**Background**

A company that stages drone light shows wants its own aircraft, built under contract. It needs a small quadcopter that flies outdoors at night as one point of light in a swarm. One show uses hundreds, laid out on the ground by a small crew.

**Goals**

- Hover for 28 minutes on one pack, drawing no more than 90 W.
- Give 800 lm with all colours on, for a 15 minute show in 25 °C air, calm or windy. The light must be seen from below and from every side.
- Each rotor gives 4.4 N for a few seconds, to hold position in gusts.
- One person changes the battery without tools.
- A person at the craft can cut the power even if its software has stopped.
- Cost at most 250 US dollars ex works, with one battery.

**Constraints**

- Volume: 10,000 a year.
- Take-off mass: 530 g.
- Size: within 350 x 350 mm on the ground and 160 mm high, ready to fly.
- It stands upright on flat ground and takes off from there.
- A 10 N sideways push anywhere on its edge, from a hand or a neighbouring craft, must not bring a blade into contact with anything.
- Protection to IP54, in flight and on the ground.
- The company's chargers serve 14.8 V lithium packs, which are charged outside the craft.
- The ground station sends flight commands and satellite position corrections over Wi-Fi. The craft needs dual-band satellite reception and a compass heading that stays usable at full motor current.

The designer's answer:

## What 28 minutes in the air costs

A 14.8 V, 3 Ah pack holds 44.4 Wh and weighs 215 g. With 93% of it used, 28 minutes allows 41.3 / 0.47 = 88 W, so the rotors must be large for the weight.

My mass estimate is 108 g of motors and propellers, 60 of frame shells, 27 of domes, 66 of guards and booms, 54 of boards and antenna, 39 of lamp cooling, 20 of small parts and the pack: about 590 g, or 5.8 N. Each rotor lifts 1.45 N in hover.

That is 60 g over the target. Taking it out of the pack leaves about 32 Wh, and even the lighter craft then hovers for 24 to 27.6 minutes, short of 28 at its best. With the same cells, the smaller pack would also give only 30 x 32/44.4 = 22 A, and the rotors draw 28 A at peak; stronger cells hold less per gram and shorten the hover further. I keep the pack and report the mass as missed. Will the buyer take 590 g, or rather 530 g and a still shorter hover?

## Four rotors round a lit body

The light must show all round, so the body is an upright capsule, 77 mm across, with a diffusing dome above and below a frame band. The pack stands in the lower dome.

| Choice | Taken | Alternative | Why it loses |
|---|---|---|---|
| Propeller | 138 mm | 110 mm | Hover power goes with 1/diameter: 76 x 138/110 = 95 W |
| Motors | hanging under the arms | standing on them | The rotor's six vent holes would face the rain |
| Legs | part of the blade guards | separate legs | Another mould, more pieces and screws against the cost aim |
| Compasses | one on each side boom | both inside | The field of paired wires falls with distance squared; from 30 to 94 mm it drops to a tenth |

The arm length follows: 38 mm of dome, just under 3 mm of gap and 69 mm of blade make 110 mm. Neighbouring blade tips pass 17 mm apart. The craft measures 314 mm over the guards and 144 mm high.

## Rotor drives

| | Hover | Peak |
|---|---|---|
| Thrust | 1.45 N | 4.4 N |
| Speed | 11,500 rpm | 20,000 rpm |
| Torque needed | 0.013 N m (estimate) | 0.013 x 4.4/1.45 = 0.039 N m |
| Motor gives | 0.02 N m | 0.04 N m |

The 1,700 rpm/V winding gives 0.0056 N m/A, so the peak takes 7 A a motor from 8 A drivers. Four motors draw 28 A, and lamps and boards about 1 A more, from a pack good for 30 A at peak, through a 30 A fuse. With the torque only estimated, that current must be measured. At 20,000 rpm the back-EMF is 11.8 V, which leaves 3 V for losses. That margin is thin, and a drained pack will give less thrust. Holding 4.4 N to the end takes a faster winding, with drivers, fuse, battery connector and pack for its higher current; their ratings must be worked out at the drained pack's voltage, and may add mass.

There is no gearing, encoder or brake; the drivers sense back-EMF, which serves the cost aim. Two 683 bearings sit in an aluminium base. Thrust goes from the bell through a shim to the lower bearing, then through the base into the pod's 2 mm floor. The retaining clip carries only the resting rotor.

At the arm's root, 42 mm from the craft's axis, the peak moment is 4.4 x 68 = 300 N mm. I estimate 16 MPa there in the lower shell alone. In each shell, two ribs carry each root into the deck.

## Lamp heat in a sealed dome

The upper lamp takes 5.5 W and turns about 4.4 W into heat. The dome sheds roughly 0.07 W/K, so alone it would let the lamp rise by 63 K, past the 80 °C at which it is dimmed.

An aluminium spreader therefore lies under the lamp board. Four aluminium posts, 4 mm across and 30 mm long, lead its heat into the flanges of a finned heat sink that crosses the band. Together the posts add 3.9 K/W. The same sink cools the motor drivers through a soft pad. It has no fan, which saves cost and mass but leaves still air as the weak case. The upper lamp therefore needs LEDs that give the same light from less power; how much less must be worked out for still air, and they may cost more.

The lower lamp is a ring that shines down between pack and dome. Four brass posts take its heat to the power board.

## Legs that fence the blades

Each guard is one moulding: hub, three spokes, half ring, four struts, skid and two feet. Two plain links and two booms join the half rings into a closed edge. Blades clear the ring by 6.7 mm and the struts by 3.7 mm.

The lower dome hangs only 1.5 mm off the ground. Guards and arms together sag by an estimated 1.1 mm at rest, so a landing faster than about 0.14 m/s also touches the dome. The guards' legs must therefore become longer; the height limit leaves 16 mm for it.

## Keeping rain out and the pack within reach

Each dome slides over an O-ring and locks with a 20 degree twist. Foam cured in the frame's seam, sealant at the arms' wires and sealant along the heat sink keep the inside dry; the sink's own duct runs wet. The pack rises into a sleeve, where a latch holds it and three blades meet its slots.

## How the pieces are made

| Pieces | Material | Process | What it asks |
|---|---|---|---|
| Frame shells, button | PC-ABS | injection moulding | 1.2 mm walls, slides for dome grooves |
| Domes | PP | injection moulding | lugs that stretch off the core |
| Guards | PP-GF30 | injection moulding | stepped parting, one slide |
| Links, booms, caps | PA6 | injection moulding | channels open downward, a slide for the boom's switch window |
| Propellers | PA6-GF30 | injection moulding | cored hubs |
| Cage, antenna carrier, window | PC | injection moulding | wider screw holes in the carrier against cracking |
| Motor bases and bells | aluminium 6061-T6 | turning, drilling | fits cut in one chucking |
| Shafts | stainless steel 420 | turning, grinding | one diameter |
| Heat sink | aluminium 6063-T6 | extrusion, milling | constant section |
| Spreader, ground plane | aluminium 5052-H32 | stamping | flat discs |
| Lamp pad | silicone | die cutting | flat disc |
| Boards | FR4 | etching, reflow | round or rectangular outlines |

The main bought parts are the pack and its connector, stators, magnet rings, bearings, clips, patch antenna, switches, posts, seals, gap pad and screws.

## Wires

Three phase wires run inside each arm to the power board. A 15-way lead joins it to the flight board, and a seven-way lead feeds the upper lamp. Two leads lie in a channel under each boom. The button has two wires to an on/off controller that opens the main switch after 1.5 s without the processor. It sits inside the fence, though, so a hand must pass turning blades to reach it. Each boom's outer end therefore carries a sealed off switch, 29 mm from the nearest blade tip. A core of the boom's lead, the flight board's copper and the 15-way lead join it to the same controller, past the processor.

Pressing the off switch takes 1.6 N, and I estimate that the feet slip at 0.3 x 5.8 = 1.7 N, so once the rotors lift 0.5 N in all, the craft slides away from the thumb. Each boom's end needs a finger grip, clear of the blades, so that the hand takes up its own push. That has to be drawn and tested. So does the switch's seal, as a leak there could stop the rotors in flight, and so do heading and Wi-Fi with its metal on the boom's board.

## Building and mending

1. Build the motors and screw them into the lower shell.
2. Fit the power board, solder the phase wires and pour the seals.
3. Solder an off switch to each boom's board through the boom's window. Fit button, heat sink and booms to the upper shell, then close the shells with four screws.
4. Fit guards, caps and links.
5. From above, fit flight board, carrier, lamp and antenna; from below, lamp, cage and pack.
6. Twist on the domes; fit the propellers last.

Nothing is bonded to both shells, so they part again. A motor change is still a bench job: the propellers, all four guards and the upper dome come off, the shells part and three wires are unsoldered.

## Check against the brief

| Target | Verdict |
|---|---|
| 28 min, 90 W | To be tested; estimates are 28 to 33 min at 88 to 76 W |
| 800 lm for 15 min | Missed in dead calm: the upper lamp dims after about 9 min and the light ends near 85%. In moving air, to be tested |
| Seen from below and all sides | To be tested; the upper dome's lowest 20 mm and crown get scattered light only |
| 4.4 N a rotor | Missed on a drained pack; on a full one to be tested; 0.039 of 0.04 N m |
| Battery without tools | No tool needed: twist the dome, lift the latch. The latch's strain over repeated changes must still be worked out |
| Power cut without software | Not met until the booms have finger grips, then to be tested; the off switches on the booms bypass the processor and lie clear of the blades |
| 250 dollars | Not costed, which must be done before release; guards as legs, sensorless drives and the fanless sink serve it |
| 10,000 a year | Not shown: moulding, stamping and bar turning suit it, but cycle times and assembly hours, with twelve phase wires to solder per craft, must be added up |
| 530 g | Missed: about 590 g |
| 350 x 350 x 160 mm | Met: 314 x 314 x 144 mm |
| Stands and takes off from flat ground | To be tested with the longer legs: eight feet, and so far 0.4 mm left under the dome after an estimated 1.1 mm of sag |
| 10 N push | To be tested; a strut should reach a blade near 40 N |
| IP54 | To be tested |
| 14.8 V pack | Voltage met, with four cells in series; can the buyer's chargers connect to its three-slot head? |
| Wi-Fi, satellite reception, heading | Fitted; to be tested at full current |

In hotter air the lamps dim sooner, and above about 45 °C the temperature limits end a show early.

The model below still lacks the faster winding with its supply, the thriftier LEDs, the longer legs and the finger grips. I won't release it until all four are in, the open sums are done, the open tests are passed and the buyer has answered on the chargers and chosen between mass and hover time, both worked out again with the new parts.

design.py (build123d, millimetres) builds the pieces and their assembly, and ends with product, the parts list, where each made piece names the folder of its shop programs. Its other words: bodies: what moves as one, the first standing still; joins: how the copies of a body hold; joints: a tree, each at 0 in the pose drawn; holds_by: the pair that keeps a setting, or hand, or load; stops: copies that meet at the end of a range; cables: drawn only; order: each copy with the way it comes from, and how far; show: about six seconds of the product at work; yearly: how many are made in a year; spec: the ratings, loads, sizes and flows of such a product; drives: what moves each axis; balances: it walks, flies, swims or balances. Part 1 of 3:

FILE: design.py
"""Light-show quadcopter: a lit capsule between four hanging rotors, with guards that are its legs."""

import functools
import math

from build123d import *


# Layout: the button faces -x, the booms lie along y
ARM_LENGTH = 110
ARM_ANGLES = (225, 315, 45, 135)  # front left, rear left, rear right, front right
BLADE_ANGLES = (97, 83, 90, 84)
WALL = 1.2
DRAFT = 1
RIB = 1.0

# Capsule
BAND_R, RIM_R = 38.5, 38.3
BOTTOM_Z, LOWER_RIM_Z, SEAM_Z, UPPER_RIM_Z, TOP_Z = 1.5, 62, 74.5, 87.5, 144
DOME_WALL = 1.0
UPPER_DOME = dict(height=TOP_Z - UPPER_RIM_Z, waist=37.1, crown=33.2, corner=24)
LOWER_DOME = dict(height=LOWER_RIM_Z - BOTTOM_Z, waist=37.5, crown=35.4, corner=22)
SLOT_W, SLOT_H, SLOT_Z = 23, 2.6, 95.7
SPIGOT_R, SPIGOT_BORE_R, SPIGOT_H = 37.1, 34.8, 6
SEAL_D, SEAL_CORD, SEAL_GROOVE_D, SEAL_AT, RIM_LEAD, RIM_LEAD_H = 72, 1.5, 72.2, 1.7, 0.5, 1.2
LUG_R, LUG_AT, LUG_H, LUG_LEDGE, LUG_PLAY = 36.55, 3.55, 0.6, 20, 0.15  # the domes' bayonet
LUG_ANGLE, LUG_ARC, TWIST, DETENT_R, DETENT_H = 40, 12, 20, 4, 0.3
SEAM_LAND, REBATE_Z, SEAM_SQUEEZE = 0.5, SEAM_Z - 0.6, 0.25

# Arms and pods
ARM_W, ARM_H, ARM_CORNER, ARM_DRAFT = 13, 5.8, 3, 3
FLARE, FLARE_END, ROOT_BLEND = 2.2, 62, 3
LOWER_RIB_X, UPPER_RIB_X, WIRE_NOTCH_W, WIRE_NOTCH_H = 86, 91, 6, 3
GUSSET_FROM, GUSSET_PITCH, GUSSET_H = 29, 8, 5.8
DAM_X, DAM_T, PHASE_WIRE_Z = 66, 3, SEAM_Z - 1.4
POD_R, POD_LOW_Z, POD_TOP_Z = 12.5, 65, 80.6
MOTOR_SEAT_Z, MOTOR_FLOOR, MOTOR_RECESS = 68.2, 2, 0.5
WIRE_WINDOW_X, WIRE_WINDOW_L, WIRE_WINDOW_W = -9.9, 2.2, 4.6
PHASE_WIRE_D, PHASE_WIRE_PITCH, BOOM_LEAD_D, BOOM_LEAD_X, BOOM_LEAD_Z = 1.2, 1.3, 1.2, 1.1, 75.5
POD_SCREW_Y, PILOT_D, PILOT_H, CAP_HOLE_D = 8.4, 7.6, 2.8, 5
HOOD_D, HOOD_BORE_D, HOOD_TOP_Z = 6, 4, 71.6  # over the motor's upper bearing
PIP_D, PIP_H, ARM_PIP_X, BLADE_PIP_R = 2.6, 0.6, 92, 11.5  # marks under the clockwise propellers and their arms

# Screws in plastic: thread-forming 2.2 mm
BOSS_D, CORE_HOLE_D, CLEAR_D, HOLE_DEPTH = 4.6, 1.75, 2.5, 6
PC_HOLE_D = 1.95  # wider in polycarbonate, which cracks round a tight screw
SHELL_SCREWS = [(x * 28.3, y * 12.6) for x in (1, -1) for y in (1, -1)]
WELL_D, WELL_FLOOR = 4.8, 1.4

# Button, switch and window
BUTTON_W, BUTTON_H, BUTTON_CORNER, BUTTON_Z = 10.2, 8.2, 3.4, 79.8
BUTTON_PLAY, BUTTON_TRAVEL = 0.2, 0.25
SWITCH_BED = 0.4  # adhesive behind the switch, which is set against the button's stem while it cures
SWITCH_W, SWITCH_DEPTH, SWITCH_X, PLUNGER_D, PLUNGER_H = 6, 3.5, -32.5, 3.5, 1.5  # 6 x 6 x 5 tact switch
WINDOW_W, WINDOW_H, WINDOW_CORNER, WINDOW_Z = 10.8, 6.4, 2.8, 68.4
FLANGE, FLANGE_T = 1.1, 1.0
WINDOW_SEAT_R, BUTTON_SEAT_R, GASKET_SQUEEZE = RIM_R - WALL, RIM_R - WALL - 0.45, 0.05

# Heat sink
SINK_W, SINK_H, SINK_BASE, FINS, FIN = 24.6, 7.8, 1.0, 11, 0.9
SINK_FLANGE_W, SINK_END_R, SINK_FLANGE_END, SINK_CORNER = 36.4, 38.2, 31, 1.8
VENT_W, VENT_H = 25, 8
DUCT_W, SOCKET_GAP, BEAD_H = 25.5, 0.55, 2  # room for sealant beside the fins and round the booms' roots
STACK_PITCH = 30.5  # flight controller hole pattern
STACK_SCREWS = [(x * STACK_PITCH / 2, y * STACK_PITCH / 2) for x in (1, -1) for y in (1, -1)]
HEAT_POST_D, HEAT_POST_L, HEAT_POST_THREAD_L, HEAT_POST_Y = 4, 30, 6, 28.2  # round spacer M2 x 30, between the flight board and the dome's spigot
HEAT_POST_PLAY, FLANGE_HOLE_D, RIM_HOLE_D = 0.2, 2.2, 2.4  # in the deck; its screws' holes in the heat sink and the spreader
HEAT_POSTS = [(x * (SINK_FLANGE_W - HEAT_POST_D) / 2, y * HEAT_POST_Y) for x in (1, -1) for y in (1, -1)]

# Guard, about its motor's axis with +x outward
RING_R, RING_Z, RING_ROD = 77.5, 54.7, 3.4
HUB_TOP_Z, HUB_FLOOR = 85, 1.4
SPOKE_ANGLES, SPOKE_W, SPOKE_EDGE = (-90, 0, 90), 4.2, 1.3
SPOKE_UNDER = [(11.6, POD_TOP_Z), (23, POD_TOP_Z), (74.6, 64.0), (75.4, 54.2)]
SPOKE_OVER = [(11.6, 84.7), (24, 84.7), (77.6, 66.2), (78.7, 54.2)]
STRUT_ANGLES, STRUT_W, STRUT_EDGE = (-75, -27, 27, 75), 4.2, 1.0
STRUT_OVER = [(76.4, 55.6), (64.4, 35), (47.2, 8.2), (38, 7.5)]
STRUT_UNDER = [(78.5, 54.2), (66.5, 33.6), (48.5, 5.7), (38, 5.0)]
SKID_R, SKID_W, SKID_TOP_Z, SKID_LOW_Z, SKID_ARC = 38, 4.2, 8.0, 4.5, 160
FOOT_ANGLE, FOOT_L, FOOT_W = 62, 5.6, 3
ROD_DRAFT, BLEND_R = 0.7, 3
EYE_R, EYE_D, EYE_SEAT_Z, EYE_TOP_Z = 77.7, 4.9, 52.8, 59
CAP_R, CAP_T, CAP_CROWN = 12.1, 0.9, 0.5
CAP_LEG_T, CAP_LEG_W, CAP_BARB, CAP_PLAY = 1.1, 2.4, 0.4, 0.05
NAIL_NOTCH_W, NAIL_NOTCH_H, DRAIN_W, DRAIN_H = 6, 0.8, 2, 0.6

# Links and booms
LINK_W, LINK_LOW_Z, LINK_TOP_Z, LINK_EYE_D = 3.2, 50.4, 54.6, 5.8
LINK_Y = (ARM_LENGTH + EYE_R) * math.sqrt(0.5)
LINK_HALF = (ARM_LENGTH - EYE_R) * math.sqrt(0.5)
LINK_SCREW_D, LINK_HEAD_D, LINK_HEAD_H = 1.7, 3.5, 1.2
BOOM_W, BOOM_H, BOOM_WALL, BOOM_DROP = 7, 3.5, 1.0, 5
BOOM_ROOT_Y, BOOM_BEND_Y, BOOM_HOOK_Y, BOOM_HOOK = 31, 40, 36.9, 1.6
BOOM_GRIP_Y = 116  # where sealant holds the leads up in the channel
HOLDER_W, HOLDER_FRONT_Y, HOLDER_BACK_Y, HOLDER_LIP, GUSSET_L = 18.6, 130.6, 134.8, 1.1, 7
BOOM_BOARD_W, BOOM_BOARD_H, BOOM_BOARD_T, BOOM_BOARD_Y, BOOM_BOARD_TOP_Z = 15.6, 19, 1.0, 132.6, 71.2
OFF_SWITCH_Z, OFF_SWITCH_PLAY = 59.5, 0.3  # on the boom board's outer face, under its plugs

# Motor
BELL_R, BELL_TOP_Z, BELL_RIM_Z, BELL_SEAT_Z = 12.5, 64, 57, 53
SHAFT_D, BEARING_D, BEARING_H, BALL_D = 3, 7, 3, 1.2  # bearing 683
BASE_D, BASE_T, TUBE_D, COLLAR_D, WEB_D = 17, 3, 8.6, 9.6, 6
END_TURN, SHIM_D, BEARING_SEAT_D = 1.2, 4.2, BEARING_D - 0.01
TUBE_END_Z, STATOR_Z, STATOR_H, STATOR_D = 57.2, 58.8, 4.5, 20
UPPER_BEARING_Z = MOTOR_SEAT_Z - BEARING_H
CLIP_GROOVE_D, CLIP_T, SHAFT_TOP_Z, SHAFT_LOW_Z = 2.3, 0.6, 70.2, 51  # DIN 6799
JOURNAL_D, BELL_BORE_D, CLIP_Z = SHAFT_D - 0.01, SHAFT_D - 0.03, MOTOR_SEAT_Z + 0.2  # slides in the bearings, pressed in the bell
MOTOR_PCD, MOTOR_SCREW_D = 12, 2
SLOTS, POLES, TOOTH_W, AIR_GAP, FLUX_BORE, BELL_SPIGOT_H = 12, 14, 1.5, 0.25, 23.2, 1.2
PROP_PILOT_D, PROP_SCREW_PITCH, BELL_HUB_D, BELL_HUB_H = 5, 9, 13, 3.4
BELL_VENTS, BELL_VENT_D, BELL_VENT_R = 6, 3.4, 8.6

# Propeller: radius, leading edge, trailing edge, height, pitch angle, thickness
PROP_HUB_D, PROP_LOW_Z, PROP_SCREW_Z = 15.4, 48.4, 50.4
BLADE_NOSE_L, BLADE_NOSE_T, BLADE_TAIL_T = 0.8, 0.7, 0.5  # the round leading edge and the trailing edge's land
PROP_POCKET_D, PROP_POCKET_R, PROP_POCKET_Z = 3.2, 5, 51.4
BLADE = [(5, -4.6, 4.6, 51.6, 6, 1.8), (10, -5.8, 6.4, 51.6, 14, 1.8), (16, -7.6, 8.8, 51.8, 18, 1.7), (24, -8.4, 9.4, 51.9, 17, 1.5),
         (34, -8, 8.8, 51.8, 15, 1.4), (46, -6.5, 7.4, 51.7, 13, 1.2), (57, -4.4, 6.2, 51.5, 11, 1.1), (65, -1.8, 5.2, 51.4, 10, 1.0), (69, 0.8, 4.2, 51.4, 9, 0.9)]

# Boards, lamps and antenna
POWER_R, POWER_Z, BOARD_T, BOARD_HOLE_D = 35, 70, 1.2, 2.7
FLIGHT_W, FLIGHT_CORNER, FLIGHT_Z = 51, 11, 92.5
DAMPER_D, DAMPER_WAIST_D, DAMPER_LIP, SLEEVE_D = 6, 4, 1.5, 3.2
GAP_PAD_W, DRIVER_R = 25, 13
LAMP_R, LAMP_T, LAMP_BORE_D, LAMP_HOLE_R, LAMP_PILOT_D = 28, 0.8, 10, 18, 6.2
SPREADER_T, SPREADER_BORE_D, PAD_BORE_D, LAMP_PAD_T, SHEET_HOLE_D = 0.64, 13, 23, 0.3, 3
CARRIER_R, CARRIER_SCREW_R, CARRIER_FOOT_Z, CARRIER_TOP_Z, CARRIER_LEG_W = 26.8, 31.4, 93.5, 104.2, 9
MAST_D, MAST_TOP_Z, PLANE_R, PLANE_T, PLANE_BORE_D = 5.6, 122, 23, 0.46, 5
CARRIER_BORE_D, CARRIER_LEGS, LAMP_HOLE_DEPTH, SPREADER_R, DRIVER_HOLE_D = 26, (90, 180, 270), 5.3, 35, 4
LOWER_LAMP_R, LOWER_LAMP_BORE_D, LAMP_POST_R, LAMP_POST_ANGLE = 34, 36, 25, 29
POST_D, POST_SPIGOT_D, POST_HOLE_D, POST_SCREW_D = 4.4, 3, 3.1, 2  # solder-in spacer M2
HEADER_Y, HEADER_PITCH, HEADER_H, HEADER_PIN = -24, 2, 3.5, 0.5  # 2 x 4 board-to-board pair
PATCH_W, PATCH_TOP_W, PATCH_H = 25, 18, 4
CABLE_WINDOW_X, CABLE_WINDOW_W, CABLE_WINDOW_L = 21.5, 6.4, 21.6

# Battery and cage
BATTERY_W, BATTERY_CORNER, BATTERY_KEY, BATTERY_NOSE_W, BATTERY_LEAD = 50, 6, 7, 38, 1
BATTERY_Z, BATTERY_NOSE_Z, BATTERY_TOP_Z, HEAD_W, HEAD_L = 8, 15, 58, 8, 15
CAGE_PLAY, CAGE_MOUTH_Z, CAGE_LEAD, CAGE_SCREW_R, CAGE_POST_D = 0.2, 38, 0.7, 28, 7
CAGE_PIN_X, CAGE_PIN_D = 12, 2.6
LATCH_W, LATCH_T, LATCH_SLIT, LATCH_ROOT_Z, LATCH_Z, LATCH_TAB_Z, LATCH_FLARE = 14, 2.2, 1.2, 44, 35, 29, 2.4
NUB_W, NUB_H, NUB_L, NUB_PLAY = 8, 1.6, 4, 0.3  # the play over the ledge lets the latch fall in on any pack
PLUG_W, PLUG_L, BLADE_PITCH, BLADE_W, BLADE_L, BLADE_T, FUNNEL = 10, 18, 4.5, 5, 4.8, 0.8, 0.6

POWER_TOP_Z = POWER_Z + BOARD_T
UPPER_DECK_Z, LOWER_DECK_Z = UPPER_RIM_Z - WALL, LOWER_RIM_Z + WALL
CAGE_ROOF_Z = BATTERY_TOP_Z + 0.1
UPPER_LAMP_Z = SEAM_Z + SINK_BASE + HEAT_POST_L
LAMP_STACK = SPREADER_T + LAMP_PAD_T + LAMP_T
LOWER_LAMP_Z = LOWER_RIM_Z - LAMP_T
BELL_FLOOR_Z = BELL_SEAT_Z + BELL_HUB_H
PLANE_TOP_Z = MAST_TOP_Z + PLANE_T
SWITCH_FACE_X = SWITCH_X - PLUNGER_H
BOOM_SLOPE = BOOM_DROP / (HOLDER_BACK_Y - BOOM_BEND_Y)
ON_FLOOR = (Align.CENTER, Align.CENTER, Align.MIN)


def lean(height, angle=DRAFT):
    """How far a drafted wall leans over its height."""
    return abs(height) * math.tan(math.radians(angle))


def polar(radius, angle):
    return radius * math.cos(math.radians(angle)), radius * math.sin(math.radians(angle))


def on_pods(*points):
    """The places of these pod coordinates (+x outward) on all four arms."""
    return [Rot(0, 0, a) * Pos(ARM_LENGTH + x, y) for a in ARM_ANGLES for x, y in points]


POD_SCREWS = [(0, POD_SCREW_Y), (0, -POD_SCREW_Y)]
MOTOR_SCREWS = [polar(MOTOR_PCD / 2, 45 + 90 * k) for k in range(4)]
PROP_SCREWS = [(PROP_SCREW_PITCH / 2, 0), (-PROP_SCREW_PITCH / 2, 0)]
BELL_VENT_PLACES = [polar(BELL_VENT_R, 360 * (k + 0.5) / BELL_VENTS) for k in range(BELL_VENTS)]
LINK_SCREWS = [(LINK_HALF, LINK_Y), (-LINK_HALF, LINK_Y)]
CARRIER_SCREWS = [polar(CARRIER_SCREW_R, a) for a in CARRIER_LEGS]
MASTS = [polar(LAMP_HOLE_R, 120 * k) for k in range(3)]
LAMP_SCREWS = [polar(LAMP_HOLE_R, 60 + 120 * k) for k in range(3)]
CAGE_SCREWS = [polar(CAGE_SCREW_R, a) for a in ARM_ANGLES]
LAMP_POSTS = [polar(LAMP_POST_R, LAMP_POST_ANGLE + 90 * k) for k in range(4)]
CONTACTS = [(0, k * BLADE_PITCH) for k in (-1, 0, 1)]  # minus, thermistor, plus


def outline(points, plane=Plane.XZ, corners=()):
    """A sketch through the points; corners: (point, radius) of those that are rounded."""
    with BuildSketch(plane) as sketch:
        with BuildLine():
            Polyline(*points, close=True)
        make_face()
        for point, radius in corners:
            fillet(sketch.vertices().sort_by_distance((*point, 0))[0], radius)
    return sketch.sketch


def cone(d, root_z, tip_z, draft=DRAFT):
    """A round boss or core pin, d across at its root."""
    plane = Plane((0, 0, root_z), z_dir=(0, 0, tip_z - root_z))
    return Solid.make_cone(d / 2, d / 2 - lean(tip_z - root_z, draft), abs(tip_z - root_z), plane)


def pad(length, width, root_z, tip_z, corner=0, draft=DRAFT):
    """A drafted rib, pad or window, length (x) by width (y) at its root."""
    with BuildPart() as part:
        with BuildSketch(Plane((0, 0, root_z), (1, 0, 0), (0, 0, tip_z - root_z))):
            RectangleRounded(length, width, corner) if corner else Rectangle(length, width)
        extrude(amount=abs(tip_z - root_z), taper=draft)
    return part.part


def screw_hole(mouth_z, way, depth=HOLE_DEPTH, d=CORE_HOLE_D):
    """The cored hole of a thread-forming screw, with its lead-in."""
    with BuildPart() as part:
        revolve(outline([(0, mouth_z), (d / 2 + 0.3, mouth_z), (d / 2, mouth_z + way * 0.3),
                         (d / 2 - lean(depth, 0.6), mouth_z + way * depth), (0, mouth_z + way * depth)]), Axis.Z)
    return part.part


def front_opening(width, height, corner, z, reach=4, draft=2):
    """The room of an opening in the front of the band; it widens outward from its size at the wall's inside."""
    with BuildPart() as part:
        with BuildSketch(Plane.YZ.offset(-BAND_R - 1)):
            with Locations((0, z)):
                grow = lean(1 + WALL, draft)
                RectangleRounded(width + 2 * grow, height + 2 * grow, corner + grow)
        extrude(amount=reach, taper=draft)
    return part.part


# ---------------------------------------------------------------- domes

def dome_body(height, waist, crown, corner, inset=0):
    """The solid dome, its rim on z = 0 and its crown up."""
    with BuildPart() as part:
        with BuildSketch(Plane.XZ.rotated((0, 0, 45))) as section:
            with BuildLine():
                ThreePointArc((RIM_R - inset, 0), (waist - inset, height * 0.45), (crown - inset, height - inset))
                Polyline((crown - inset, height - inset), (0, height - inset), (0, 0), (RIM_R - inset, 0))
            make_face()
            fillet(section.vertices().sort_by_distance((crown, height, 0))[0], corner - inset)
        revolve(axis=Axis.Z)
    return part.part


def lug_section(play=0):
    """Across a bayonet lug, from its tip into the dome's wall; with play, across its slot."""
    tip_r, wall_r = LUG_R - play, RIM_R - DOME_WALL + 0.1
    low, high = LUG_AT - play, LUG_AT + LUG_H + play / 2
    return [(tip_r, low), (wall_r, low - lean(wall_r - tip_r, 8)), (wall_r, high + lean(wall_r - tip_r, LUG_LEDGE)), (tip_r, high)]


def dome_shell(form):
    with BuildPart() as part:
        add(dome_body(**form))
        add(dome_body(**form, inset=DOME_WALL), mode=Mode.SUBTRACT)
        # Lead-in for the O-ring
        add(cone(2 * (RIM_R - DOME_WALL + RIM_LEAD), 0, 2 * RIM_LEAD_H, math.degrees(math.atan2(RIM_LEAD, RIM_LEAD_H))), mode=Mode.SUBTRACT)
        # Four bayonet lugs, spaced so that the dome fits with its slots over the booms only
        for angle in (LUG_ANGLE, -LUG_ANGLE, 180 + LUG_ANGLE, 180 - LUG_ANGLE):
            revolve(outline(lug_section(), Plane.XZ.rotated((0, 0, angle - LUG_ARC / 2))), Axis.Z, LUG_ARC)
    return part.part


def dome_slot(side):
    with BuildPart() as part:
        with BuildSketch(Plane((0, side * (RIM_R + 1), SLOT_Z - UPPER_RIM_Z), (1, 0, 0), (0, -side, 0))):
            SlotOverall(SLOT_W + 0.2, SLOT_H + 0.2)
        extrude(amount=5, taper=2)
    return part.part


def make_upper_dome():
    with BuildPart() as part:
        add(dome_shell(UPPER_DOME))
        add([dome_slot(1), dome_slot(-1)], mode=Mode.SUBTRACT)
    return part.part


def make_lower_dome():
    with BuildPart() as part:
        add(dome_shell(LOWER_DOME))
    return part.part


def make_vent_mesh():
    with BuildPart() as part:
        add(dome_body(**UPPER_DOME, inset=DOME_WALL))
        add(dome_body(**UPPER_DOME, inset=DOME_WALL + 0.3), mode=Mode.SUBTRACT)
        with Locations((0, RIM_R, SLOT_Z - UPPER_RIM_Z)):
            Box(SLOT_W + 3, 12, SLOT_H + 1.4, mode=Mode.INTERSECT)
    return part.part


# ---------------------------------------------------------------- frame shells

def arm_section(x, side, inset):
    """Across half an arm, above (side 1) or below the seam; it flares toward the band."""
    flare = FLARE * max((FLARE_END - x) / (FLARE_END - BAND_R), 0) ** 3
    half, high = ARM_W / 2 + flare - inset, ARM_H + flare * (1 if side > 0 else 0.5) - inset
    foot, top = half + lean(2, ARM_DRAFT), half - lean(high, ARM_DRAFT)
    points = [(-foot, -2 * side), (foot, -2 * side), (top, high * side), (-top, high * side)]
    return outline(points, Plane((x, 0, SEAM_Z), (0, 1, 0), (1, 0, 0)), [(p, ARM_CORNER + flare / 2 - inset) for p in points[2:]])


@functools.cache
def frame_body(side, inset=0):
    """Band, arms and pods of one shell as a solid; with an inset, the room in it."""
    rim_z = (UPPER_RIM_Z if side > 0 else LOWER_RIM_Z) - side * inset
    pod_z = POD_TOP_Z - inset if side > 0 else MOTOR_SEAT_Z + MOTOR_FLOOR * inset / WALL if inset else POD_LOW_Z
    start_z = SEAM_Z - side
    with BuildPart() as arm:
        loft([arm_section(FLARE_END - 10 * k, side, inset) for k in (3, 2, 1, 0)])
        extrude(arm_section(FLARE_END, side, inset), amount=ARM_LENGTH + WIRE_WINDOW_X + 0.6 - FLARE_END, dir=(1, 0, 0))
        with Locations((ARM_LENGTH, 0)):
            add(cone(2 * (POD_R - inset), start_z, pod_z))
    with BuildPart() as part:
        revolve(outline([(0, start_z), (BAND_R - inset, start_z), (RIM_R - inset, rim_z), (0, rim_z)]), Axis.Z)
        with PolarLocations(0, 4, 45):
            add(arm.part)
        split(bisect_by=Plane.XY.offset(SEAM_Z - side * 0.5 * bool(inset)), keep=Keep.TOP if side > 0 else Keep.BOTTOM)
        # The arms blend into the band
        if not inset:
            on_band = lambda p: RIM_R - 0.1 < math.hypot(p.X, p.Y) < BAND_R + 0.1 and abs(abs(p.X) - abs(p.Y)) < 2 * ARM_W - 6
            fillet([e for e in part.edges() if all(on_band(e @ t) for t in (0, 0.5, 1)) and 0.1 < abs((e @ 0.5).Z - SEAM_Z) < 10], ROOT_BLEND)
    return part.part


def seam_room(inset, end_x, top_z):
    """The room over the rebate in the lower shell's rim, round the band and out along the arms."""
    with BuildPart() as part:
        add(frame_body(-1, inset))
        with Locations((0, 0, REBATE_Z)):
            Box(2 * end_x, 2 * end_x, top_z - REBATE_Z, rotation=(0, 0, 45), align=ON_FLOOR, mode=Mode.INTERSECT)
    return part.part


def bayonet_room(section, start, end):
    """A groove in a spigot between two angles; its end nearer to the x axis runs out along x, as the mould's slide draws."""
    near, far = sorted((start, end), key=abs)
    x, y = polar(LUG_R - LUG_PLAY, near)
    with BuildPart() as part:
        revolve(outline(section), Axis.Z)
        extrude(outline([(0, 0), (x, y), (x + 12, y - math.copysign(lean(12, 3), y)), polar(2 * BAND_R, far)], Plane.XY), amount=2 * SPIGOT_H, dir=(0, 0, 1), mode=Mode.INTERSECT)
    return part.part


@functools.cache
def spigot():
    """The collar that a dome is pushed over and locked on with a clockwise twist; its root is on z = 0."""
    seal_r, slot = SEAL_GROOVE_D / 2, lug_section(LUG_PLAY)
    section = [(SPIGOT_BORE_R, 0), (SPIGOT_R + 0.05, 0), (SPIGOT_R, SEAL_AT - 1.05), (seal_r, SEAL_AT - 0.9), (seal_r, SEAL_AT + 0.9), (SPIGOT_R, SEAL_AT + 1.05),
               (SPIGOT_R - 0.02, SPIGOT_H - 0.9), (slot[0][0] - 0.1, SPIGOT_H), (SPIGOT_BORE_R + lean(SPIGOT_H), SPIGOT_H)]
    entry = [*slot[:2], (slot[1][0], SPIGOT_H + 1), (slot[0][0], SPIGOT_H + 1)]
    with BuildPart() as grooves:
        for angle in (LUG_ANGLE, -LUG_ANGLE):
            stop, mouth = angle - LUG_ARC / 2 - 0.3, angle + TWIST
            add([bayonet_room(slot, stop, mouth + LUG_ARC / 2 + 1.5), bayonet_room(entry, mouth - LUG_ARC / 2 - 1.5, mouth + LUG_ARC / 2 + 1.5)])
        # A detent that the lug clicks over, just before its stop
        behind = math.degrees(math.sqrt(2 * DETENT_R * DETENT_H) / LUG_R) + 0.6
        with Locations(polar(LUG_R + DETENT_H - DETENT_R, LUG_ARC / 2 - LUG_ANGLE + behind)):
            Cylinder(DETENT_R, SPIGOT_H, align=ON_FLOOR, mode=Mode.SUBTRACT)
    with BuildPart() as part:
        revolve(outline(section), Axis.Z)
        with PolarLocations(0, 2):
            add(grooves.part, mode=Mode.SUBTRACT)
    return part.part


def wire_notch():
    return pad(2 * DAM_T, WIRE_NOTCH_W, SEAM_Z + 2, SEAM_Z - WIRE_NOTCH_H, draft=5)


def arm_ribs(side, x, tip_z):
    """A cross rib in each arm. The lower shell's are notched for the phase wires, and one that rises into the upper shell locates it."""
    with BuildPart() as part:
        add(pad(RIB + 0.1, 2 * ARM_W, SEAM_Z + side * ARM_H, tip_z if side > 0 else min(tip_z, SEAM_Z - 0.2), draft=0.6))
        with Locations((-FLARE_END - RIB, 0)):
            add(extrude(arm_section(FLARE_END, side, WALL / 2), amount=2 * RIB, dir=(1, 0, 0), mode=Mode.PRIVATE), mode=Mode.INTERSECT)
        if side < 0:
            if tip_z > SEAM_Z:
                add(pad(RIB - 0.02, ARM_W - 2 * WALL - 0.2, SEAM_Z - 0.2, tip_z, draft=2))
            add(wire_notch(), mode=Mode.SUBTRACT)
    return [p * part.part for p in on_pods((x - ARM_LENGTH, 0))]


def arm_gussets(deck_z, side):
    """Two ribs that carry an arm's root into the deck, so that thrust doesn't bend the band."""
    root_z, tip_z, wall_x = deck_z + side * WALL / 2, deck_z - side * GUSSET_H, RIM_R - 0.7
    with BuildPart() as part:
        with Locations((wall_x, GUSSET_PITCH / 2), (wall_x, -GUSSET_PITCH / 2)):
            add(pad(wall_x, RIB - 0.1, root_z, tip_z, draft=0.6))
        extrude(outline([(GUSSET_FROM, root_z), (wall_x, root_z), (wall_x, tip_z), (wall_x - 2, tip_z)]), amount=GUSSET_PITCH, both=True, mode=Mode.INTERSECT)
    return [Rot(0, 0, a) * part.part for a in ARM_ANGLES]


def vent_opening(reach=BAND_R + 1):
    """The room of the two openings in which the heat sink's ends show."""
    points = [(-VENT_W / 2 - 0.2, SEAM_Z - 1), (VENT_W / 2 + 0.2, SEAM_Z - 1), (VENT_W / 2, SEAM_Z + VENT_H), (-VENT_W / 2, SEAM_Z + VENT_H)]
    with BuildPart() as part:
        extrude(outline(points, corners=[(p, 0.4) for p in points[2:]]), amount=reach, both=True)
    return part.part


def button_opening():
    return front_opening(BUTTON_W + 2 * BUTTON_PLAY, BUTTON_H + 2 * BUTTON_PLAY, BUTTON_CORNER + BUTTON_PLAY, BUTTON_Z)


def window_opening():
    return front_opening(WINDOW_W, WINDOW_H, WINDOW_CORNER, WINDOW_Z)


def make_upper_shell():
    flange_z, damper_z, inside_z = SEAM_Z + SINK_BASE, FLIGHT_Z - DAMPER_LIP, UPPER_DECK_Z + WALL / 2
    switch_low_z, switch_top_z = BUTTON_Z - SWITCH_W / 2, BUTTON_Z + SWITCH_W / 2
    with BuildPart() as duct:
        with GridLocations(DUCT_W + WALL, 0, 2, 1):
            add(pad(WALL, 2 * BAND_R, inside_z, flange_z, draft=0.6))
        Cylinder(BAND_R - 0.7, UPPER_RIM_Z, align=ON_FLOOR, mode=Mode.INTERSECT)
    with BuildPart() as pocket:
        with Locations((SWITCH_X + (SWITCH_DEPTH + SWITCH_BED + WALL) / 2, 0)):
            add(pad(SWITCH_DEPTH + SWITCH_BED + WALL, SWITCH_W + 2 * WALL + 0.2, inside_z, switch_low_z - 0.3, draft=0.6))
        with Locations((SWITCH_X + SWITCH_BED, 0)):
            add(pad(2 * SWITCH_DEPTH, SWITCH_W + 0.3, switch_low_z - 0.3, switch_top_z, draft=0.6), mode=Mode.SUBTRACT)
            add(pad(2 * SWITCH_DEPTH - 0.14, SWITCH_W - 1, switch_top_z, inside_z, draft=0.6), mode=Mode.SUBTRACT)
    with BuildPart() as part:
        add(frame_body(1))
        add([frame_body(1, WALL), vent_opening(), button_opening()], mode=Mode.SUBTRACT)
        # Dome spigot, duct walls, switch pocket, ribs, bosses and the guards' pilots, which stand above the rain in the hubs
        add([Pos(0, 0, UPPER_RIM_Z) * spigot(), duct.part, pocket.part, *arm_gussets(UPPER_DECK_Z, 1), *arm_ribs(1, DAM_X, SEAM_Z), *arm_ribs(1, UPPER_RIB_X, SEAM_Z + 0.2),
             *[p * cone(PILOT_D, POD_TOP_Z, POD_TOP_Z + PILOT_H, 2) for p in on_pods((0, 0))],
             *[Pos(p) * cone(BOSS_D + 0.3, inside_z, flange_z) for p in STACK_SCREWS],
             *[Pos(p) * cone(BOSS_D + 0.8, UPPER_RIM_Z, damper_z) for p in STACK_SCREWS],
             *[Pos(p) * cone(BOSS_D, UPPER_RIM_Z, CARRIER_FOOT_Z) for p in CARRIER_SCREWS],
             *[Pos(p) * cone(WELL_D + 2.6, inside_z, POWER_TOP_Z) for p in SHELL_SCREWS]])
        # Screw holes and wells
        well_z = POWER_TOP_Z + WELL_FLOOR
        add([*[Pos(p) * hole for p in STACK_SCREWS for hole in (screw_hole(flange_z, 1), screw_hole(damper_z, -1))],
             *[Pos(p) * screw_hole(CARRIER_FOOT_Z, -1) for p in CARRIER_SCREWS],
             *[Pos(p) * hole for p in SHELL_SCREWS for hole in (cone(WELL_D + 0.4, UPPER_RIM_Z, well_z), cone(CLEAR_D, well_z, POWER_TOP_Z))],
             *[p * cone(CLEAR_D, POD_TOP_Z, POD_TOP_Z - WALL) for p in on_pods(*POD_SCREWS)],
             *[p * cone(CAP_HOLE_D + lean(2 * (PILOT_H + WALL), 2), POD_TOP_Z + PILOT_H, POD_TOP_Z - WALL, 2) for p in on_pods((0, 0))]], mode=Mode.SUBTRACT)
        # Windows for the leads to the flight board
        add([Pos(x * CABLE_WINDOW_X, 0) * pad(CABLE_WINDOW_W, CABLE_WINDOW_L, UPPER_RIM_Z, UPPER_DECK_Z, corner=1) for x in (1, -1)], mode=Mode.SUBTRACT)
        # Holes for the heat posts, on the dry side of the duct's walls
        add([Pos(p) * cone(HEAT_POST_D + 2 * HEAT_POST_PLAY, UPPER_RIM_Z, UPPER_DECK_Z) for p in HEAT_POSTS], mode=Mode.SUBTRACT)
    return part.part


def make_lower_shell():
    floor_z, skirt_z, boss_z = MOTOR_SEAT_Z + MOTOR_FLOOR, MOTOR_SEAT_Z - MOTOR_RECESS, POD_TOP_Z - WALL
    clip_z = CLIP_Z + CLIP_T + 0.3
    with BuildPart() as pod_bosses:
        with Locations(*POD_SCREWS):
            add(cone(BOSS_D, floor_z - 0.5, boss_z, 0.6))
        with GridLocations(0, 2 * (POD_R - 2.2), 1, 2):
            add(pad(BOSS_D - 1, 3.2, floor_z - 0.5, SEAM_Z - 0.2))
        with Locations(*POD_SCREWS):
            add(screw_hole(boss_z, -1), mode=Mode.SUBTRACT)
        # A hood keeps rain off the upper bearing
        add(cone(HOOD_D, floor_z, HOOD_TOP_Z, 3))
    with BuildPart() as motor_room:
        add([cone(2 * (POD_R - WALL), POD_LOW_Z, skirt_z), cone(BASE_D + 0.3, skirt_z, MOTOR_SEAT_Z, 5),
             cone(BEARING_D, MOTOR_SEAT_Z, clip_z), cone(HOOD_BORE_D, clip_z, HOOD_TOP_Z - RIB)])
        with Locations(*MOTOR_SCREWS):
            add(cone(MOTOR_SCREW_D + 0.3, MOTOR_SEAT_Z, floor_z))
        with Locations((WIRE_WINDOW_X, 0)):
            add(pad(WIRE_WINDOW_L, WIRE_WINDOW_W, skirt_z, floor_z, corner=0.8))
    with BuildPart() as part:
        add(frame_body(-1))
        add([frame_body(-1, WALL), window_opening()], mode=Mode.SUBTRACT)
        # Dome spigot, ribs, bosses and the clockwise arms' pips
        add([Pos(0, 0, LOWER_RIM_Z) * Rot(180, 0, 0) * spigot(), *arm_gussets(LOWER_DECK_Z, -1), *[p * pod_bosses.part for p in on_pods((0, 0))],
             *arm_ribs(-1, DAM_X, REBATE_Z), *arm_ribs(-1, LOWER_RIB_X, SEAM_Z + WALL),
             *[Pos(p) * cone(BOSS_D + 0.4, LOWER_DECK_Z, POWER_Z) for p in SHELL_SCREWS],
             *[Pos(p) * cone(BOSS_D, LOWER_DECK_Z, LOWER_RIM_Z + HOLE_DEPTH + RIB) for p in CAGE_SCREWS],
             *[Pos(polar(ARM_PIP_X, a)) * cone(PIP_D, SEAM_Z - ARM_H, SEAM_Z - ARM_H - PIP_H, 10) for a in ARM_ANGLES[::2]]])
        # Motor seats, the seam's rebate, screw holes, and windows for the battery's head, the cage's pin and the lower lamp's posts and plug
        add([*[p * motor_room.part for p in on_pods((0, 0))], seam_room(SEAM_LAND, DAM_X + RIB / 2, SEAM_Z + SEAM_SQUEEZE),
             *[Pos(p) * screw_hole(POWER_Z, -1) for p in SHELL_SCREWS],
             *[Pos(p) * screw_hole(LOWER_RIM_Z, 1) for p in CAGE_SCREWS],
             *[Pos(p) * cone(POST_D + 0.5, LOWER_DECK_Z, LOWER_RIM_Z) for p in LAMP_POSTS],
             pad(HEAD_W + 1, HEAD_L + 1, LOWER_RIM_Z, LOWER_DECK_Z, corner=1), Pos(CAGE_PIN_X, 0) * cone(CAGE_PIN_D + 0.3, LOWER_RIM_Z, LOWER_DECK_Z),
             Pos(0, HEADER_Y) * pad(5 * HEADER_PITCH, 5 * HEADER_PITCH, LOWER_RIM_Z, LOWER_DECK_Z, corner=1)], mode=Mode.SUBTRACT)
    return part.part


def front_insert(width, height, corner, z, seat_r):
    """A cap that lies flush in the front of the band, with a flange behind the wall."""
    top_z, low_z = z + height, z - height
    with BuildPart() as flange:
        with BuildSketch(Plane.YZ.offset(-BAND_R)):
            with Locations((0, z)):
                RectangleRounded(width + 2 * FLANGE + 0.4, height + 2 * FLANGE - 0.4, corner + 0.5)
        extrude(amount=5, taper=1)
        Cylinder(seat_r, top_z, align=ON_FLOOR, mode=Mode.INTERSECT)
    with BuildPart() as part:
        with BuildSketch(Plane.YZ.offset(WALL - BAND_R + 1)):
            with Locations((0, z)):
                RectangleRounded(width, height, corner)
        extrude(amount=-3, taper=1)
        Cylinder(BAND_R - 0.05, top_z, align=ON_FLOOR, mode=Mode.INTERSECT)
        add(flange.part)
        with Locations((0, 0, low_z)):
            Cylinder(seat_r - FLANGE_T, top_z - low_z, align=ON_FLOOR, mode=Mode.SUBTRACT)
    return part.part


def make_button():
    with BuildPart() as part:
        add(front_insert(BUTTON_W, BUTTON_H, BUTTON_CORNER, BUTTON_Z, BUTTON_SEAT_R))
        # Stem that presses the switch
        with BuildSketch(Plane.YZ.offset(WALL + 0.5 - RIM_R)):
            with Locations((0, BUTTON_Z)):
                Circle(1.2)
        extrude(amount=RIM_R - WALL - 0.5 + SWITCH_FACE_X, taper=2)
    return part.part


def make_button_gasket():
    """Foam that sticks to the wall and to the button's flange, so it seals without loading the switch, and stretches by the button's travel."""
    with BuildPart() as part:
        with BuildSketch(Plane.YZ.offset(-BAND_R)):
            with Locations((0, BUTTON_Z)):
                RectangleRounded(BUTTON_W + 3 * FLANGE, BUTTON_H + 2 * FLANGE, BUTTON_CORNER + 0.5)
                RectangleRounded(BUTTON_W + 2 * BUTTON_PLAY, BUTTON_H + 2 * BUTTON_PLAY, BUTTON_CORNER + BUTTON_PLAY, mode=Mode.SUBTRACT)
        extrude(amount=5)
        revolve(outline([(BUTTON_SEAT_R - GASKET_SQUEEZE, SEAM_Z - 1), (BAND_R - WALL, SEAM_Z - 1), (RIM_R - WALL, UPPER_DECK_Z), (BUTTON_SEAT_R - GASKET_SQUEEZE, UPPER_DECK_Z)]),
                Axis.Z, mode=Mode.INTERSECT)
    return part.part


def make_window():
    with BuildPart() as part:
        add(front_insert(WINDOW_W - 0.15, WINDOW_H - 0.15, WINDOW_CORNER - 0.05, WINDOW_Z, WINDOW_SEAT_R))
    return part.part


def sink_section():
    """The extruded section, as (x, z) points: a base with two flanges, and fins."""
    pitch, base_z, top_z = (SINK_W - FIN) / (FINS - 1), SEAM_Z + SINK_BASE, SEAM_Z + SINK_H
    fins = [(-SINK_W / 2 + k * pitch + dx, z) for k in range(FINS) for dx, z in ((0, base_z), (0, top_z), (FIN, top_z), (FIN, base_z))]
    return [(SINK_FLANGE_W / 2, SEAM_Z), (-SINK_FLANGE_W / 2, SEAM_Z), (-SINK_FLANGE_W / 2, base_z), *fins, (SINK_FLANGE_W / 2, base_z)]


def boom_socket(gap, corner, height):
    """The room of a boom's root, with a gap all round."""
    with BuildPart() as part:
        with BuildSketch(Plane.XY.offset(SEAM_Z)):
            with Locations((0, BOOM_ROOT_Y - gap)):
                RectangleRounded(BOOM_W + 2 * gap, 12, corner, align=(Align.CENTER, Align.MIN))
        extrude(amount=height)
    return part.part


def make_heat_sink():
    with BuildPart() as part:
        extrude(outline(sink_section()), amount=BAND_R + 1, both=True)
        Cylinder(SINK_END_R, UPPER_RIM_Z, align=ON_FLOOR, mode=Mode.INTERSECT)
        # The flanges end inside the band
        with BuildSketch(Plane.XY.offset(SEAM_Z)):
            with GridLocations(SINK_W + 12, 2 * SINK_FLANGE_END + 12, 2, 2):
                RectangleRounded(12, 12, SINK_CORNER)
        extrude(amount=SINK_H, mode=Mode.SUBTRACT)
        # Sockets for the booms' roots
        with PolarLocations(0, 2):
            add(boom_socket(SOCKET_GAP, SINK_CORNER, BOOM_H + 0.1), mode=Mode.SUBTRACT)
        with Locations(*[(x, y, SEAM_Z + SINK_BASE) for x, y in STACK_SCREWS]):
            Hole(CLEAR_D / 2, SINK_BASE)
        with Locations(*[(x, y, SEAM_Z + SINK_BASE) for x, y in HEAT_POSTS]):
            Hole(FLANGE_HOLE_D / 2, SINK_BASE)
    return part.part


# ---------------------------------------------------------------- guards, links and booms

def rod(first, second, radii, width, widening, edge):
    """A spoke or strut in the XZ plane between two lines of points; the edges along the second line are rounded."""
    corners = [(p, r) for p, r in zip(first[1:3], radii[:2])] + [(p, r) for p, r in zip(second[1:3], radii[2:])]
    heights = [z for _, z in first + second]
    top_z, low_z = max(heights) + 1, min(heights) - 1
    low = width / 2 + widening * lean(top_z - low_z, ROD_DRAFT)
    with BuildPart() as part:
        extrude(outline(first + second[::-1], corners=corners), amount=width, both=True)
        extrude(outline([(-width / 2, top_z), (width / 2, top_z), (low, low_z), (-low, low_z)], Plane.YZ), amount=2 * RING_R, both=True, mode=Mode.INTERSECT)
        flanks = part.faces().sort_by(Axis.Y)
        ends = [Vector((a[0] + b[0]) / 2, 0, (a[1] + b[1]) / 2) for a, b in ((first[0], second[0]), (first[-1], second[-1]))]
        lines = [Wire.make_polygon([(x, 0, z) for x, z in line], close=False) for line in (first, second)]
        flat = lambda e: Vector((e @ 0.5).X, 0, (e @ 0.5).Z)
        fillet([e for e in flanks[0].edges() + flanks[-1].edges()
                if lines[1].distance_to(flat(e)) < lines[0].distance_to(flat(e)) and min((flat(e) - p).length for p in ends) > 0.1], edge)
    return part.part

def blends(radius, rod_w, z, height):
    """The webs that round the corners between a rod along +x and the outside of a round body, seen from above."""
    centre_y = rod_w / 2 + BLEND_R - 0.2
    centre_x = math.sqrt((radius + BLEND_R - 0.2) ** 2 - centre_y ** 2)
    inward = (radius - 0.6) / math.hypot(centre_x, centre_y)
    with BuildPart() as part:
        extrude(outline([(centre_x, -centre_y), (centre_x, centre_y), (inward * centre_x, inward * centre_y), (inward * centre_x, -inward * centre_y)], Plane.XY.offset(z)),
                amount=height, dir=(0, 0, 1))
        with Locations((centre_x, centre_y), (centre_x, -centre_y)):
            add(cone(2 * BLEND_R, z, z + height, -DRAFT), mode=Mode.SUBTRACT)
    return part.part


def ring_blend():
    """The web that rounds the corners between the middle spoke and the ring."""
    centre_y, top_z = SPOKE_W / 2 + BLEND_R - 0.1, RING_Z + RING_ROD / 2 + BLEND_R - 0.4
    with BuildPart() as part:
        revolve(outline([(RING_R - 1.3, RING_Z), (RING_R + 1.5, RING_Z), (RING_R - 0.3, top_z), (RING_R - 1.1, top_z)], Plane.XZ.rotated((0, 0, -10))), Axis.Z, 20)
        with BuildSketch(Plane.YZ):
            with Locations((0, RING_Z)):
                Trapezoid(2 * centre_y, top_z - RING_Z, 88, align=(Align.CENTER, Align.MIN))
            with Locations((centre_y, top_z), (-centre_y, top_z)):
                Circle(BLEND_R, mode=Mode.SUBTRACT)
        extrude(amount=2 * RING_R, mode=Mode.INTERSECT)
    return part.part


def make_guard():
    skid_in, skid_out = SKID_R - SKID_W / 2, SKID_R + SKID_W / 2
    skid = [(skid_in, SKID_TOP_Z - 0.4), (skid_out, SKID_TOP_Z), (skid_out - 0.15, SKID_LOW_Z), (skid_in + 0.15, SKID_LOW_Z)]
    spoke = rod(SPOKE_UNDER, SPOKE_OVER, (40, 2, 44, 5), SPOKE_W, 1, SPOKE_EDGE)
    strut = rod(STRUT_OVER, STRUT_UNDER, (200, 3, 200, 5.5), STRUT_W, -1, STRUT_EDGE)
    with BuildPart() as part:
        # Ring, skid and feet
        with BuildSketch(Plane.XZ.rotated((0, 0, -90))):
            with Locations((RING_R, RING_Z)):
                Circle(RING_ROD / 2)
        revolve(axis=Axis.Z, revolution_arc=180)
        revolve(outline(skid, Plane.XZ.rotated((0, 0, -SKID_ARC / 2)), [(skid[0], 0.8), (skid[2], 1.2), (skid[3], 1.2)]), Axis.Z, SKID_ARC)
        with Locations(*[Rot(0, 0, a) * Pos(SKID_R, 0) for a in (-FOOT_ANGLE, FOOT_ANGLE)]):
            add(pad(FOOT_W, FOOT_L, SKID_LOW_Z + 1, 0, corner=1.2, draft=3))
        # Hub, spokes and struts
        add(cone(2 * POD_R - 0.1, POD_TOP_Z, HUB_TOP_Z))
        with Locations(*[Rot(0, 0, a) for a in SPOKE_ANGLES]):
            add([spoke, blends(POD_R, SPOKE_W, POD_TOP_Z, 3)])
        add(ring_blend())
        with Locations(*[Rot(0, 0, a) for a in STRUT_ANGLES]):
            add([strut, blends(skid_out, STRUT_W, SKID_TOP_Z - 0.1, -1.7)])
        add(cone(2 * (POD_R - HUB_FLOOR), HUB_TOP_Z, POD_TOP_Z + HUB_FLOOR), mode=Mode.SUBTRACT)
        # Pilot and screw holes
        add(cone(PILOT_D + 0.3, POD_TOP_Z + HUB_FLOOR, POD_TOP_Z), mode=Mode.SUBTRACT)
        with Locations(*POD_SCREWS):
            add(cone(CLEAR_D, POD_TOP_Z + HUB_FLOOR, POD_TOP_Z), mode=Mode.SUBTRACT)
        # Toward the body: a drain through the hub's floor and under it, and a notch for the nail that lifts the cap
        add([Pos(-PILOT_D / 2, 0) * pad(2 * DRAIN_W + 1, DRAIN_W + 0.6, POD_TOP_Z + HUB_FLOOR, POD_TOP_Z, corner=0.8),
             Pos(-POD_R, 0) * pad(2 * POD_R - PILOT_D, DRAIN_W, POD_TOP_Z, POD_TOP_Z + DRAIN_H, draft=5),
             Pos(-POD_R, 0) * pad(4 * HUB_FLOOR, NAIL_NOTCH_W, HUB_TOP_Z, HUB_TOP_Z - NAIL_NOTCH_H, draft=10)], mode=Mode.SUBTRACT)
        # Bosses for the links at the ring's ends
        with Locations((0, EYE_R), (0, -EYE_R)):
            add([cone(EYE_D, RING_Z, EYE_TOP_Z, 8), cone(EYE_D, RING_Z, EYE_SEAT_Z)])
            add(screw_hole(EYE_SEAT_Z, 1, 5.3, 0.8 * LINK_SCREW_D), mode=Mode.SUBTRACT)
    return part.part


def make_pod_cap():
    leg_r, catch_z = CAP_HOLE_D / 2 - 0.1, POD_TOP_Z - WALL - CAP_PLAY
    barb_r, barb_z = CAP_HOLE_D / 2 + CAP_BARB, catch_z - CAP_BARB - 0.1  # its back lies at 45 degrees, so that a nail frees it
    leg = [(leg_r - CAP_LEG_T - 0.1, HUB_TOP_Z), (leg_r + 0.1, HUB_TOP_Z), (leg_r, catch_z), (barb_r, barb_z),
           (barb_r, barb_z - 0.3), (leg_r - 0.2, barb_z - 1.5), (leg_r - CAP_LEG_T, barb_z - 1.5)]
    with BuildPart() as legs:
        revolve(outline(leg), Axis.Z)
        add(pad(CAP_R, CAP_LEG_W, HUB_TOP_Z, barb_z - 2), mode=Mode.INTERSECT)
    with BuildPart() as part:
        with BuildSketch(Plane.XZ):
            with BuildLine():
                Polyline((0, HUB_TOP_Z + CAP_T + CAP_CROWN), (0, HUB_TOP_Z), (CAP_R, HUB_TOP_Z), (CAP_R - 0.1, HUB_TOP_Z + CAP_T))
                TangentArc((0, HUB_TOP_Z + CAP_T + CAP_CROWN), (CAP_R - 0.1, HUB_TOP_Z + CAP_T), tangent=(1, 0))
            make_face()
        revolve(axis=Axis.Z)
        add(legs.part)
        # Two curved ribs that centre it in the guard's hub
        ring_r = POD_R - HUB_FLOOR - 0.1
        rib = [(ring_r - RIB, HUB_TOP_Z), (ring_r, HUB_TOP_Z), (ring_r - 0.15, HUB_TOP_Z - 0.8), (ring_r - RIB + 0.1, HUB_TOP_Z - 0.8)]
        for start in (20, 200):
            revolve(outline(rib, Plane.XZ.rotated((0, 0, start))), Axis.Z, 140)
    return part.part


def link_bar():
    """The bar between two guards, with an eye under each guard's end."""
    with BuildPart() as part:
        with Locations((0, LINK_Y)):
            add(pad(2 * LINK_HALF, LINK_W, LINK_LOW_Z, LINK_TOP_Z, draft=2))
        fillet(part.edges().filter_by(Axis.X).group_by(Axis.Z)[-1], 1)
        with Locations(*LINK_SCREWS):
            add(cone(EYE_D + 0.5, LINK_TOP_Z + 1, EYE_SEAT_Z, 2), mode=Mode.SUBTRACT)
            add(cone(LINK_EYE_D, LINK_LOW_Z, EYE_SEAT_Z))
            # Counterbored screw holes
            add([cone(LINK_HEAD_D, LINK_LOW_Z, LINK_LOW_Z + LINK_HEAD_H), cone(LINK_SCREW_D + 0.3, LINK_LOW_Z, EYE_SEAT_Z)], mode=Mode.SUBTRACT)
    return part.part


def make_guard_link():
    with BuildPart() as part:
        add(link_bar())
    return part.part


def boom_z(y):
    """The height of the boom's underside."""
    return SEAM_Z - BOOM_SLOPE * max(y - BOOM_BEND_Y, 0)


def boom_band(low, high, start_y, end_y):
    """A side view along the boom, between two heights above its underside."""
    stations = [start_y, *[BOOM_BEND_Y] * (start_y < BOOM_BEND_Y), end_y]
    return outline([(y, boom_z(y) + low) for y in stations] + [(y, boom_z(y) + high) for y in stations[::-1]], Plane.YZ)


def make_boom():
    top_z = boom_z(HOLDER_FRONT_Y) + BOOM_H
    rise, half = lean(top_z - LINK_LOW_Z, 0.6), HOLDER_W / 2
    with BuildPart() as beam:
        extrude(boom_band(0, BOOM_H, BOOM_ROOT_Y, HOLDER_FRONT_Y + 0.5), amount=BOOM_W, both=True)
        # Hooks behind the lower shell's rim
        extrude(outline([(BOOM_HOOK_Y - 2.4, SEAM_Z), (BOOM_HOOK_Y, SEAM_Z), (BOOM_HOOK_Y - 0.1, SEAM_Z - BOOM_HOOK), (BOOM_HOOK_Y - 1.8, SEAM_Z - BOOM_HOOK)], Plane.YZ), amount=BOOM_W, both=True)
        with Locations((0, (BOOM_ROOT_Y + HOLDER_BACK_Y) / 2)):
            add(pad(BOOM_W + 0.1, HOLDER_BACK_Y - BOOM_ROOT_Y + 0.1, SEAM_Z - BOOM_DROP, SEAM_Z + BOOM_H + 1, corner=SINK_CORNER + 0.2), mode=Mode.INTERSECT)
    with BuildPart() as holder:
        extrude(outline([(HOLDER_FRONT_Y, LINK_LOW_Z), (HOLDER_BACK_Y, LINK_LOW_Z), (HOLDER_BACK_Y - rise, top_z), (HOLDER_FRONT_Y - rise, top_z)], Plane.YZ), amount=half, both=True)
        face = [(-half, LINK_LOW_Z), (half, LINK_LOW_Z), (half - rise, top_z), (-half + rise, top_z)]
        extrude(outline(face, corners=[(p, 1.5) for p in face[2:]]), amount=-HOLDER_BACK_Y, mode=Mode.INTERSECT)
    with BuildPart() as part:
        add([beam.part, holder.part, link_bar()])
        gusset = [(BOOM_W / 2 - 0.5, HOLDER_FRONT_Y - GUSSET_L), (half - 2, HOLDER_FRONT_Y), (2 - half, HOLDER_FRONT_Y), (0.5 - BOOM_W / 2, HOLDER_FRONT_Y - GUSSET_L)]
        extrude(outline(gusset, Plane.XY.offset(top_z)), amount=-WALL, dir=(0, 0, 1))
        # Cable channel under the beam, closed at the root against the rain in the heat sink
        extrude(boom_band(-2 * BOOM_HOOK, BOOM_H - BOOM_WALL, BOOM_ROOT_Y + BOOM_WALL + 0.2, HOLDER_FRONT_Y + 0.6), amount=BOOM_W / 2 - BOOM_WALL, both=True, mode=Mode.SUBTRACT)
        # Slot for the board, open toward the body
        with Locations((0, BOOM_BOARD_Y)):
            add(pad(BOOM_BOARD_W + 0.55, BOOM_BOARD_T + 0.5, LINK_LOW_Z, BOOM_BOARD_TOP_Z, draft=0.55), mode=Mode.SUBTRACT)
        with Locations((0, BOOM_BOARD_Y - 1.6)):
            add(pad(BOOM_BOARD_W - 2 * HOLDER_LIP + 0.5, 3.2, LINK_LOW_Z, BOOM_BOARD_TOP_Z, draft=0.6), mode=Mode.SUBTRACT)
        # Window in the outer wall for the off switch; it widens outward, as the mould's slide draws
        with BuildSketch(Plane((0, HOLDER_BACK_Y, OFF_SWITCH_Z), (1, 0, 0), (0, -1, 0))):
            Rectangle(SWITCH_W + 2 * OFF_SWITCH_PLAY, SWITCH_W + 2 * OFF_SWITCH_PLAY)
        extrude(amount=HOLDER_BACK_Y - BOOM_BOARD_Y, taper=2, mode=Mode.SUBTRACT)
    return part.part


# ---------------------------------------------------------------- rotor drives

def blade_section(radius, lead, trail, z, pitch, thick):
    """A cambered aerofoil across the blade; its round leading edge is the higher."""
    slope, middle, nose = math.tan(math.radians(pitch)), lead + 0.42 * (trail - lead), lead + BLADE_NOSE_L
    camber = 0.03 * (trail - lead) * (radius > PROP_HUB_D / 2)
    at = lambda y, above=0: (y, z - slope * y + camber * (y - lead) * (trail - y) / ((middle - lead) * (trail - middle)) + above)
    with BuildSketch(Plane.YZ.offset(radius)) as section:
        with BuildLine():
            over = ThreePointArc(at(trail, BLADE_TAIL_T / 2), at(middle, thick / 2), at(nose, BLADE_NOSE_T / 2))
            under = ThreePointArc(at(nose, -BLADE_NOSE_T / 2), at(middle, -thick / 2), at(trail, -BLADE_TAIL_T / 2))
            Spline(over @ 1, at(lead), under @ 0, tangents=(over % 1, under % 0))
            Line(under @ 1, over @ 0)
        make_face()
    return section.sketch


@functools.cache
def propeller_body():
    hub_r, waist_z = PROP_HUB_D / 2, BLADE[0][3]
    with BuildPart() as blade:
        loft([blade_section(*row) for row in BLADE])
    with BuildPart() as part:
        hub = [(0, PROP_LOW_Z), (hub_r - 0.2, PROP_LOW_Z), (hub_r, waist_z), (hub_r - 0.1, BELL_SEAT_Z), (0, BELL_SEAT_Z)]
        revolve(outline(hub, Plane.YZ, [(hub[1], 0.4)]), Axis.Z)
        with PolarLocations(0, 2):
            add(blade.part)
        # Pilot bore and counterbored screw holes
        add(cone(PROP_PILOT_D + 0.12, BELL_SEAT_Z, SHAFT_LOW_Z - 0.2, 0.6), mode=Mode.SUBTRACT)
        with Locations(*PROP_SCREWS):
            add([cone(2 * MOTOR_SCREW_D + 0.1, PROP_LOW_Z, PROP_SCREW_Z), cone(MOTOR_SCREW_D + 0.25, PROP_SCREW_Z, BELL_SEAT_Z, 0.6)], mode=Mode.SUBTRACT)
        # Pockets that core the hub
        with Locations(*[polar(PROP_POCKET_R, a) for a in (60, 120, 240, 300)]):
            add(cone(PROP_POCKET_D, PROP_LOW_Z, PROP_POCKET_Z, 2), mode=Mode.SUBTRACT)
    return part.part


def make_propeller_cw():
    _, _, _, z, _, thick = BLADE[1]
    with BuildPart() as part:
        add(propeller_body())
        # A pip under each blade matches the one under its arm
        with PolarLocations(BLADE_PIP_R, 2):
            add(cone(PIP_D, z + 0.4, z - thick / 2 - PIP_H, 5))
    return part.part


def make_propeller_ccw():
    with BuildPart() as part:
        add(mirror(propeller_body(), Plane.XZ, mode=Mode.PRIVATE))
    return part.part


CHAMFER = 0.3
BASE_LOW_Z = MOTOR_SEAT_Z - BASE_T
BASE_OUTSIDE = [(TUBE_D / 2 - CHAMFER, TUBE_END_Z), (TUBE_D / 2, TUBE_END_Z + CHAMFER), (TUBE_D / 2, STATOR_Z + STATOR_H), (COLLAR_D / 2, STATOR_Z + STATOR_H),
                (COLLAR_D / 2, BASE_LOW_Z), (BASE_D / 2 - CHAMFER, BASE_LOW_Z), (BASE_D / 2, BASE_LOW_Z + CHAMFER)]


def make_motor_base():
    seat_r, web_r = BEARING_SEAT_D / 2, WEB_D / 2
    bore = [(seat_r + 0.2, MOTOR_SEAT_Z), (seat_r, MOTOR_SEAT_Z - 0.2), (seat_r, UPPER_BEARING_Z), (web_r, UPPER_BEARING_Z),
            (web_r, TUBE_END_Z + BEARING_H), (seat_r, TUBE_END_Z + BEARING_H), (seat_r, TUBE_END_Z + 0.2), (seat_r + 0.2, TUBE_END_Z)]
    with BuildPart() as part:
        revolve(outline([*BASE_OUTSIDE, (BASE_D / 2, MOTOR_SEAT_Z - CHAMFER), (BASE_D / 2 - CHAMFER, MOTOR_SEAT_Z), *bore]), Axis.Z)
        with Locations(*[(x, y, MOTOR_SEAT_Z) for x, y in MOTOR_SCREWS]):
            Hole(MOTOR_SCREW_D / 2, BASE_T)
    return part.part


BELL_SPIGOT_R, BELL_CUP_R, BELL_SPIGOT_Z = FLUX_BORE / 2 - 0.02, FLUX_BORE / 2 - 1, BELL_RIM_Z + BELL_SPIGOT_H
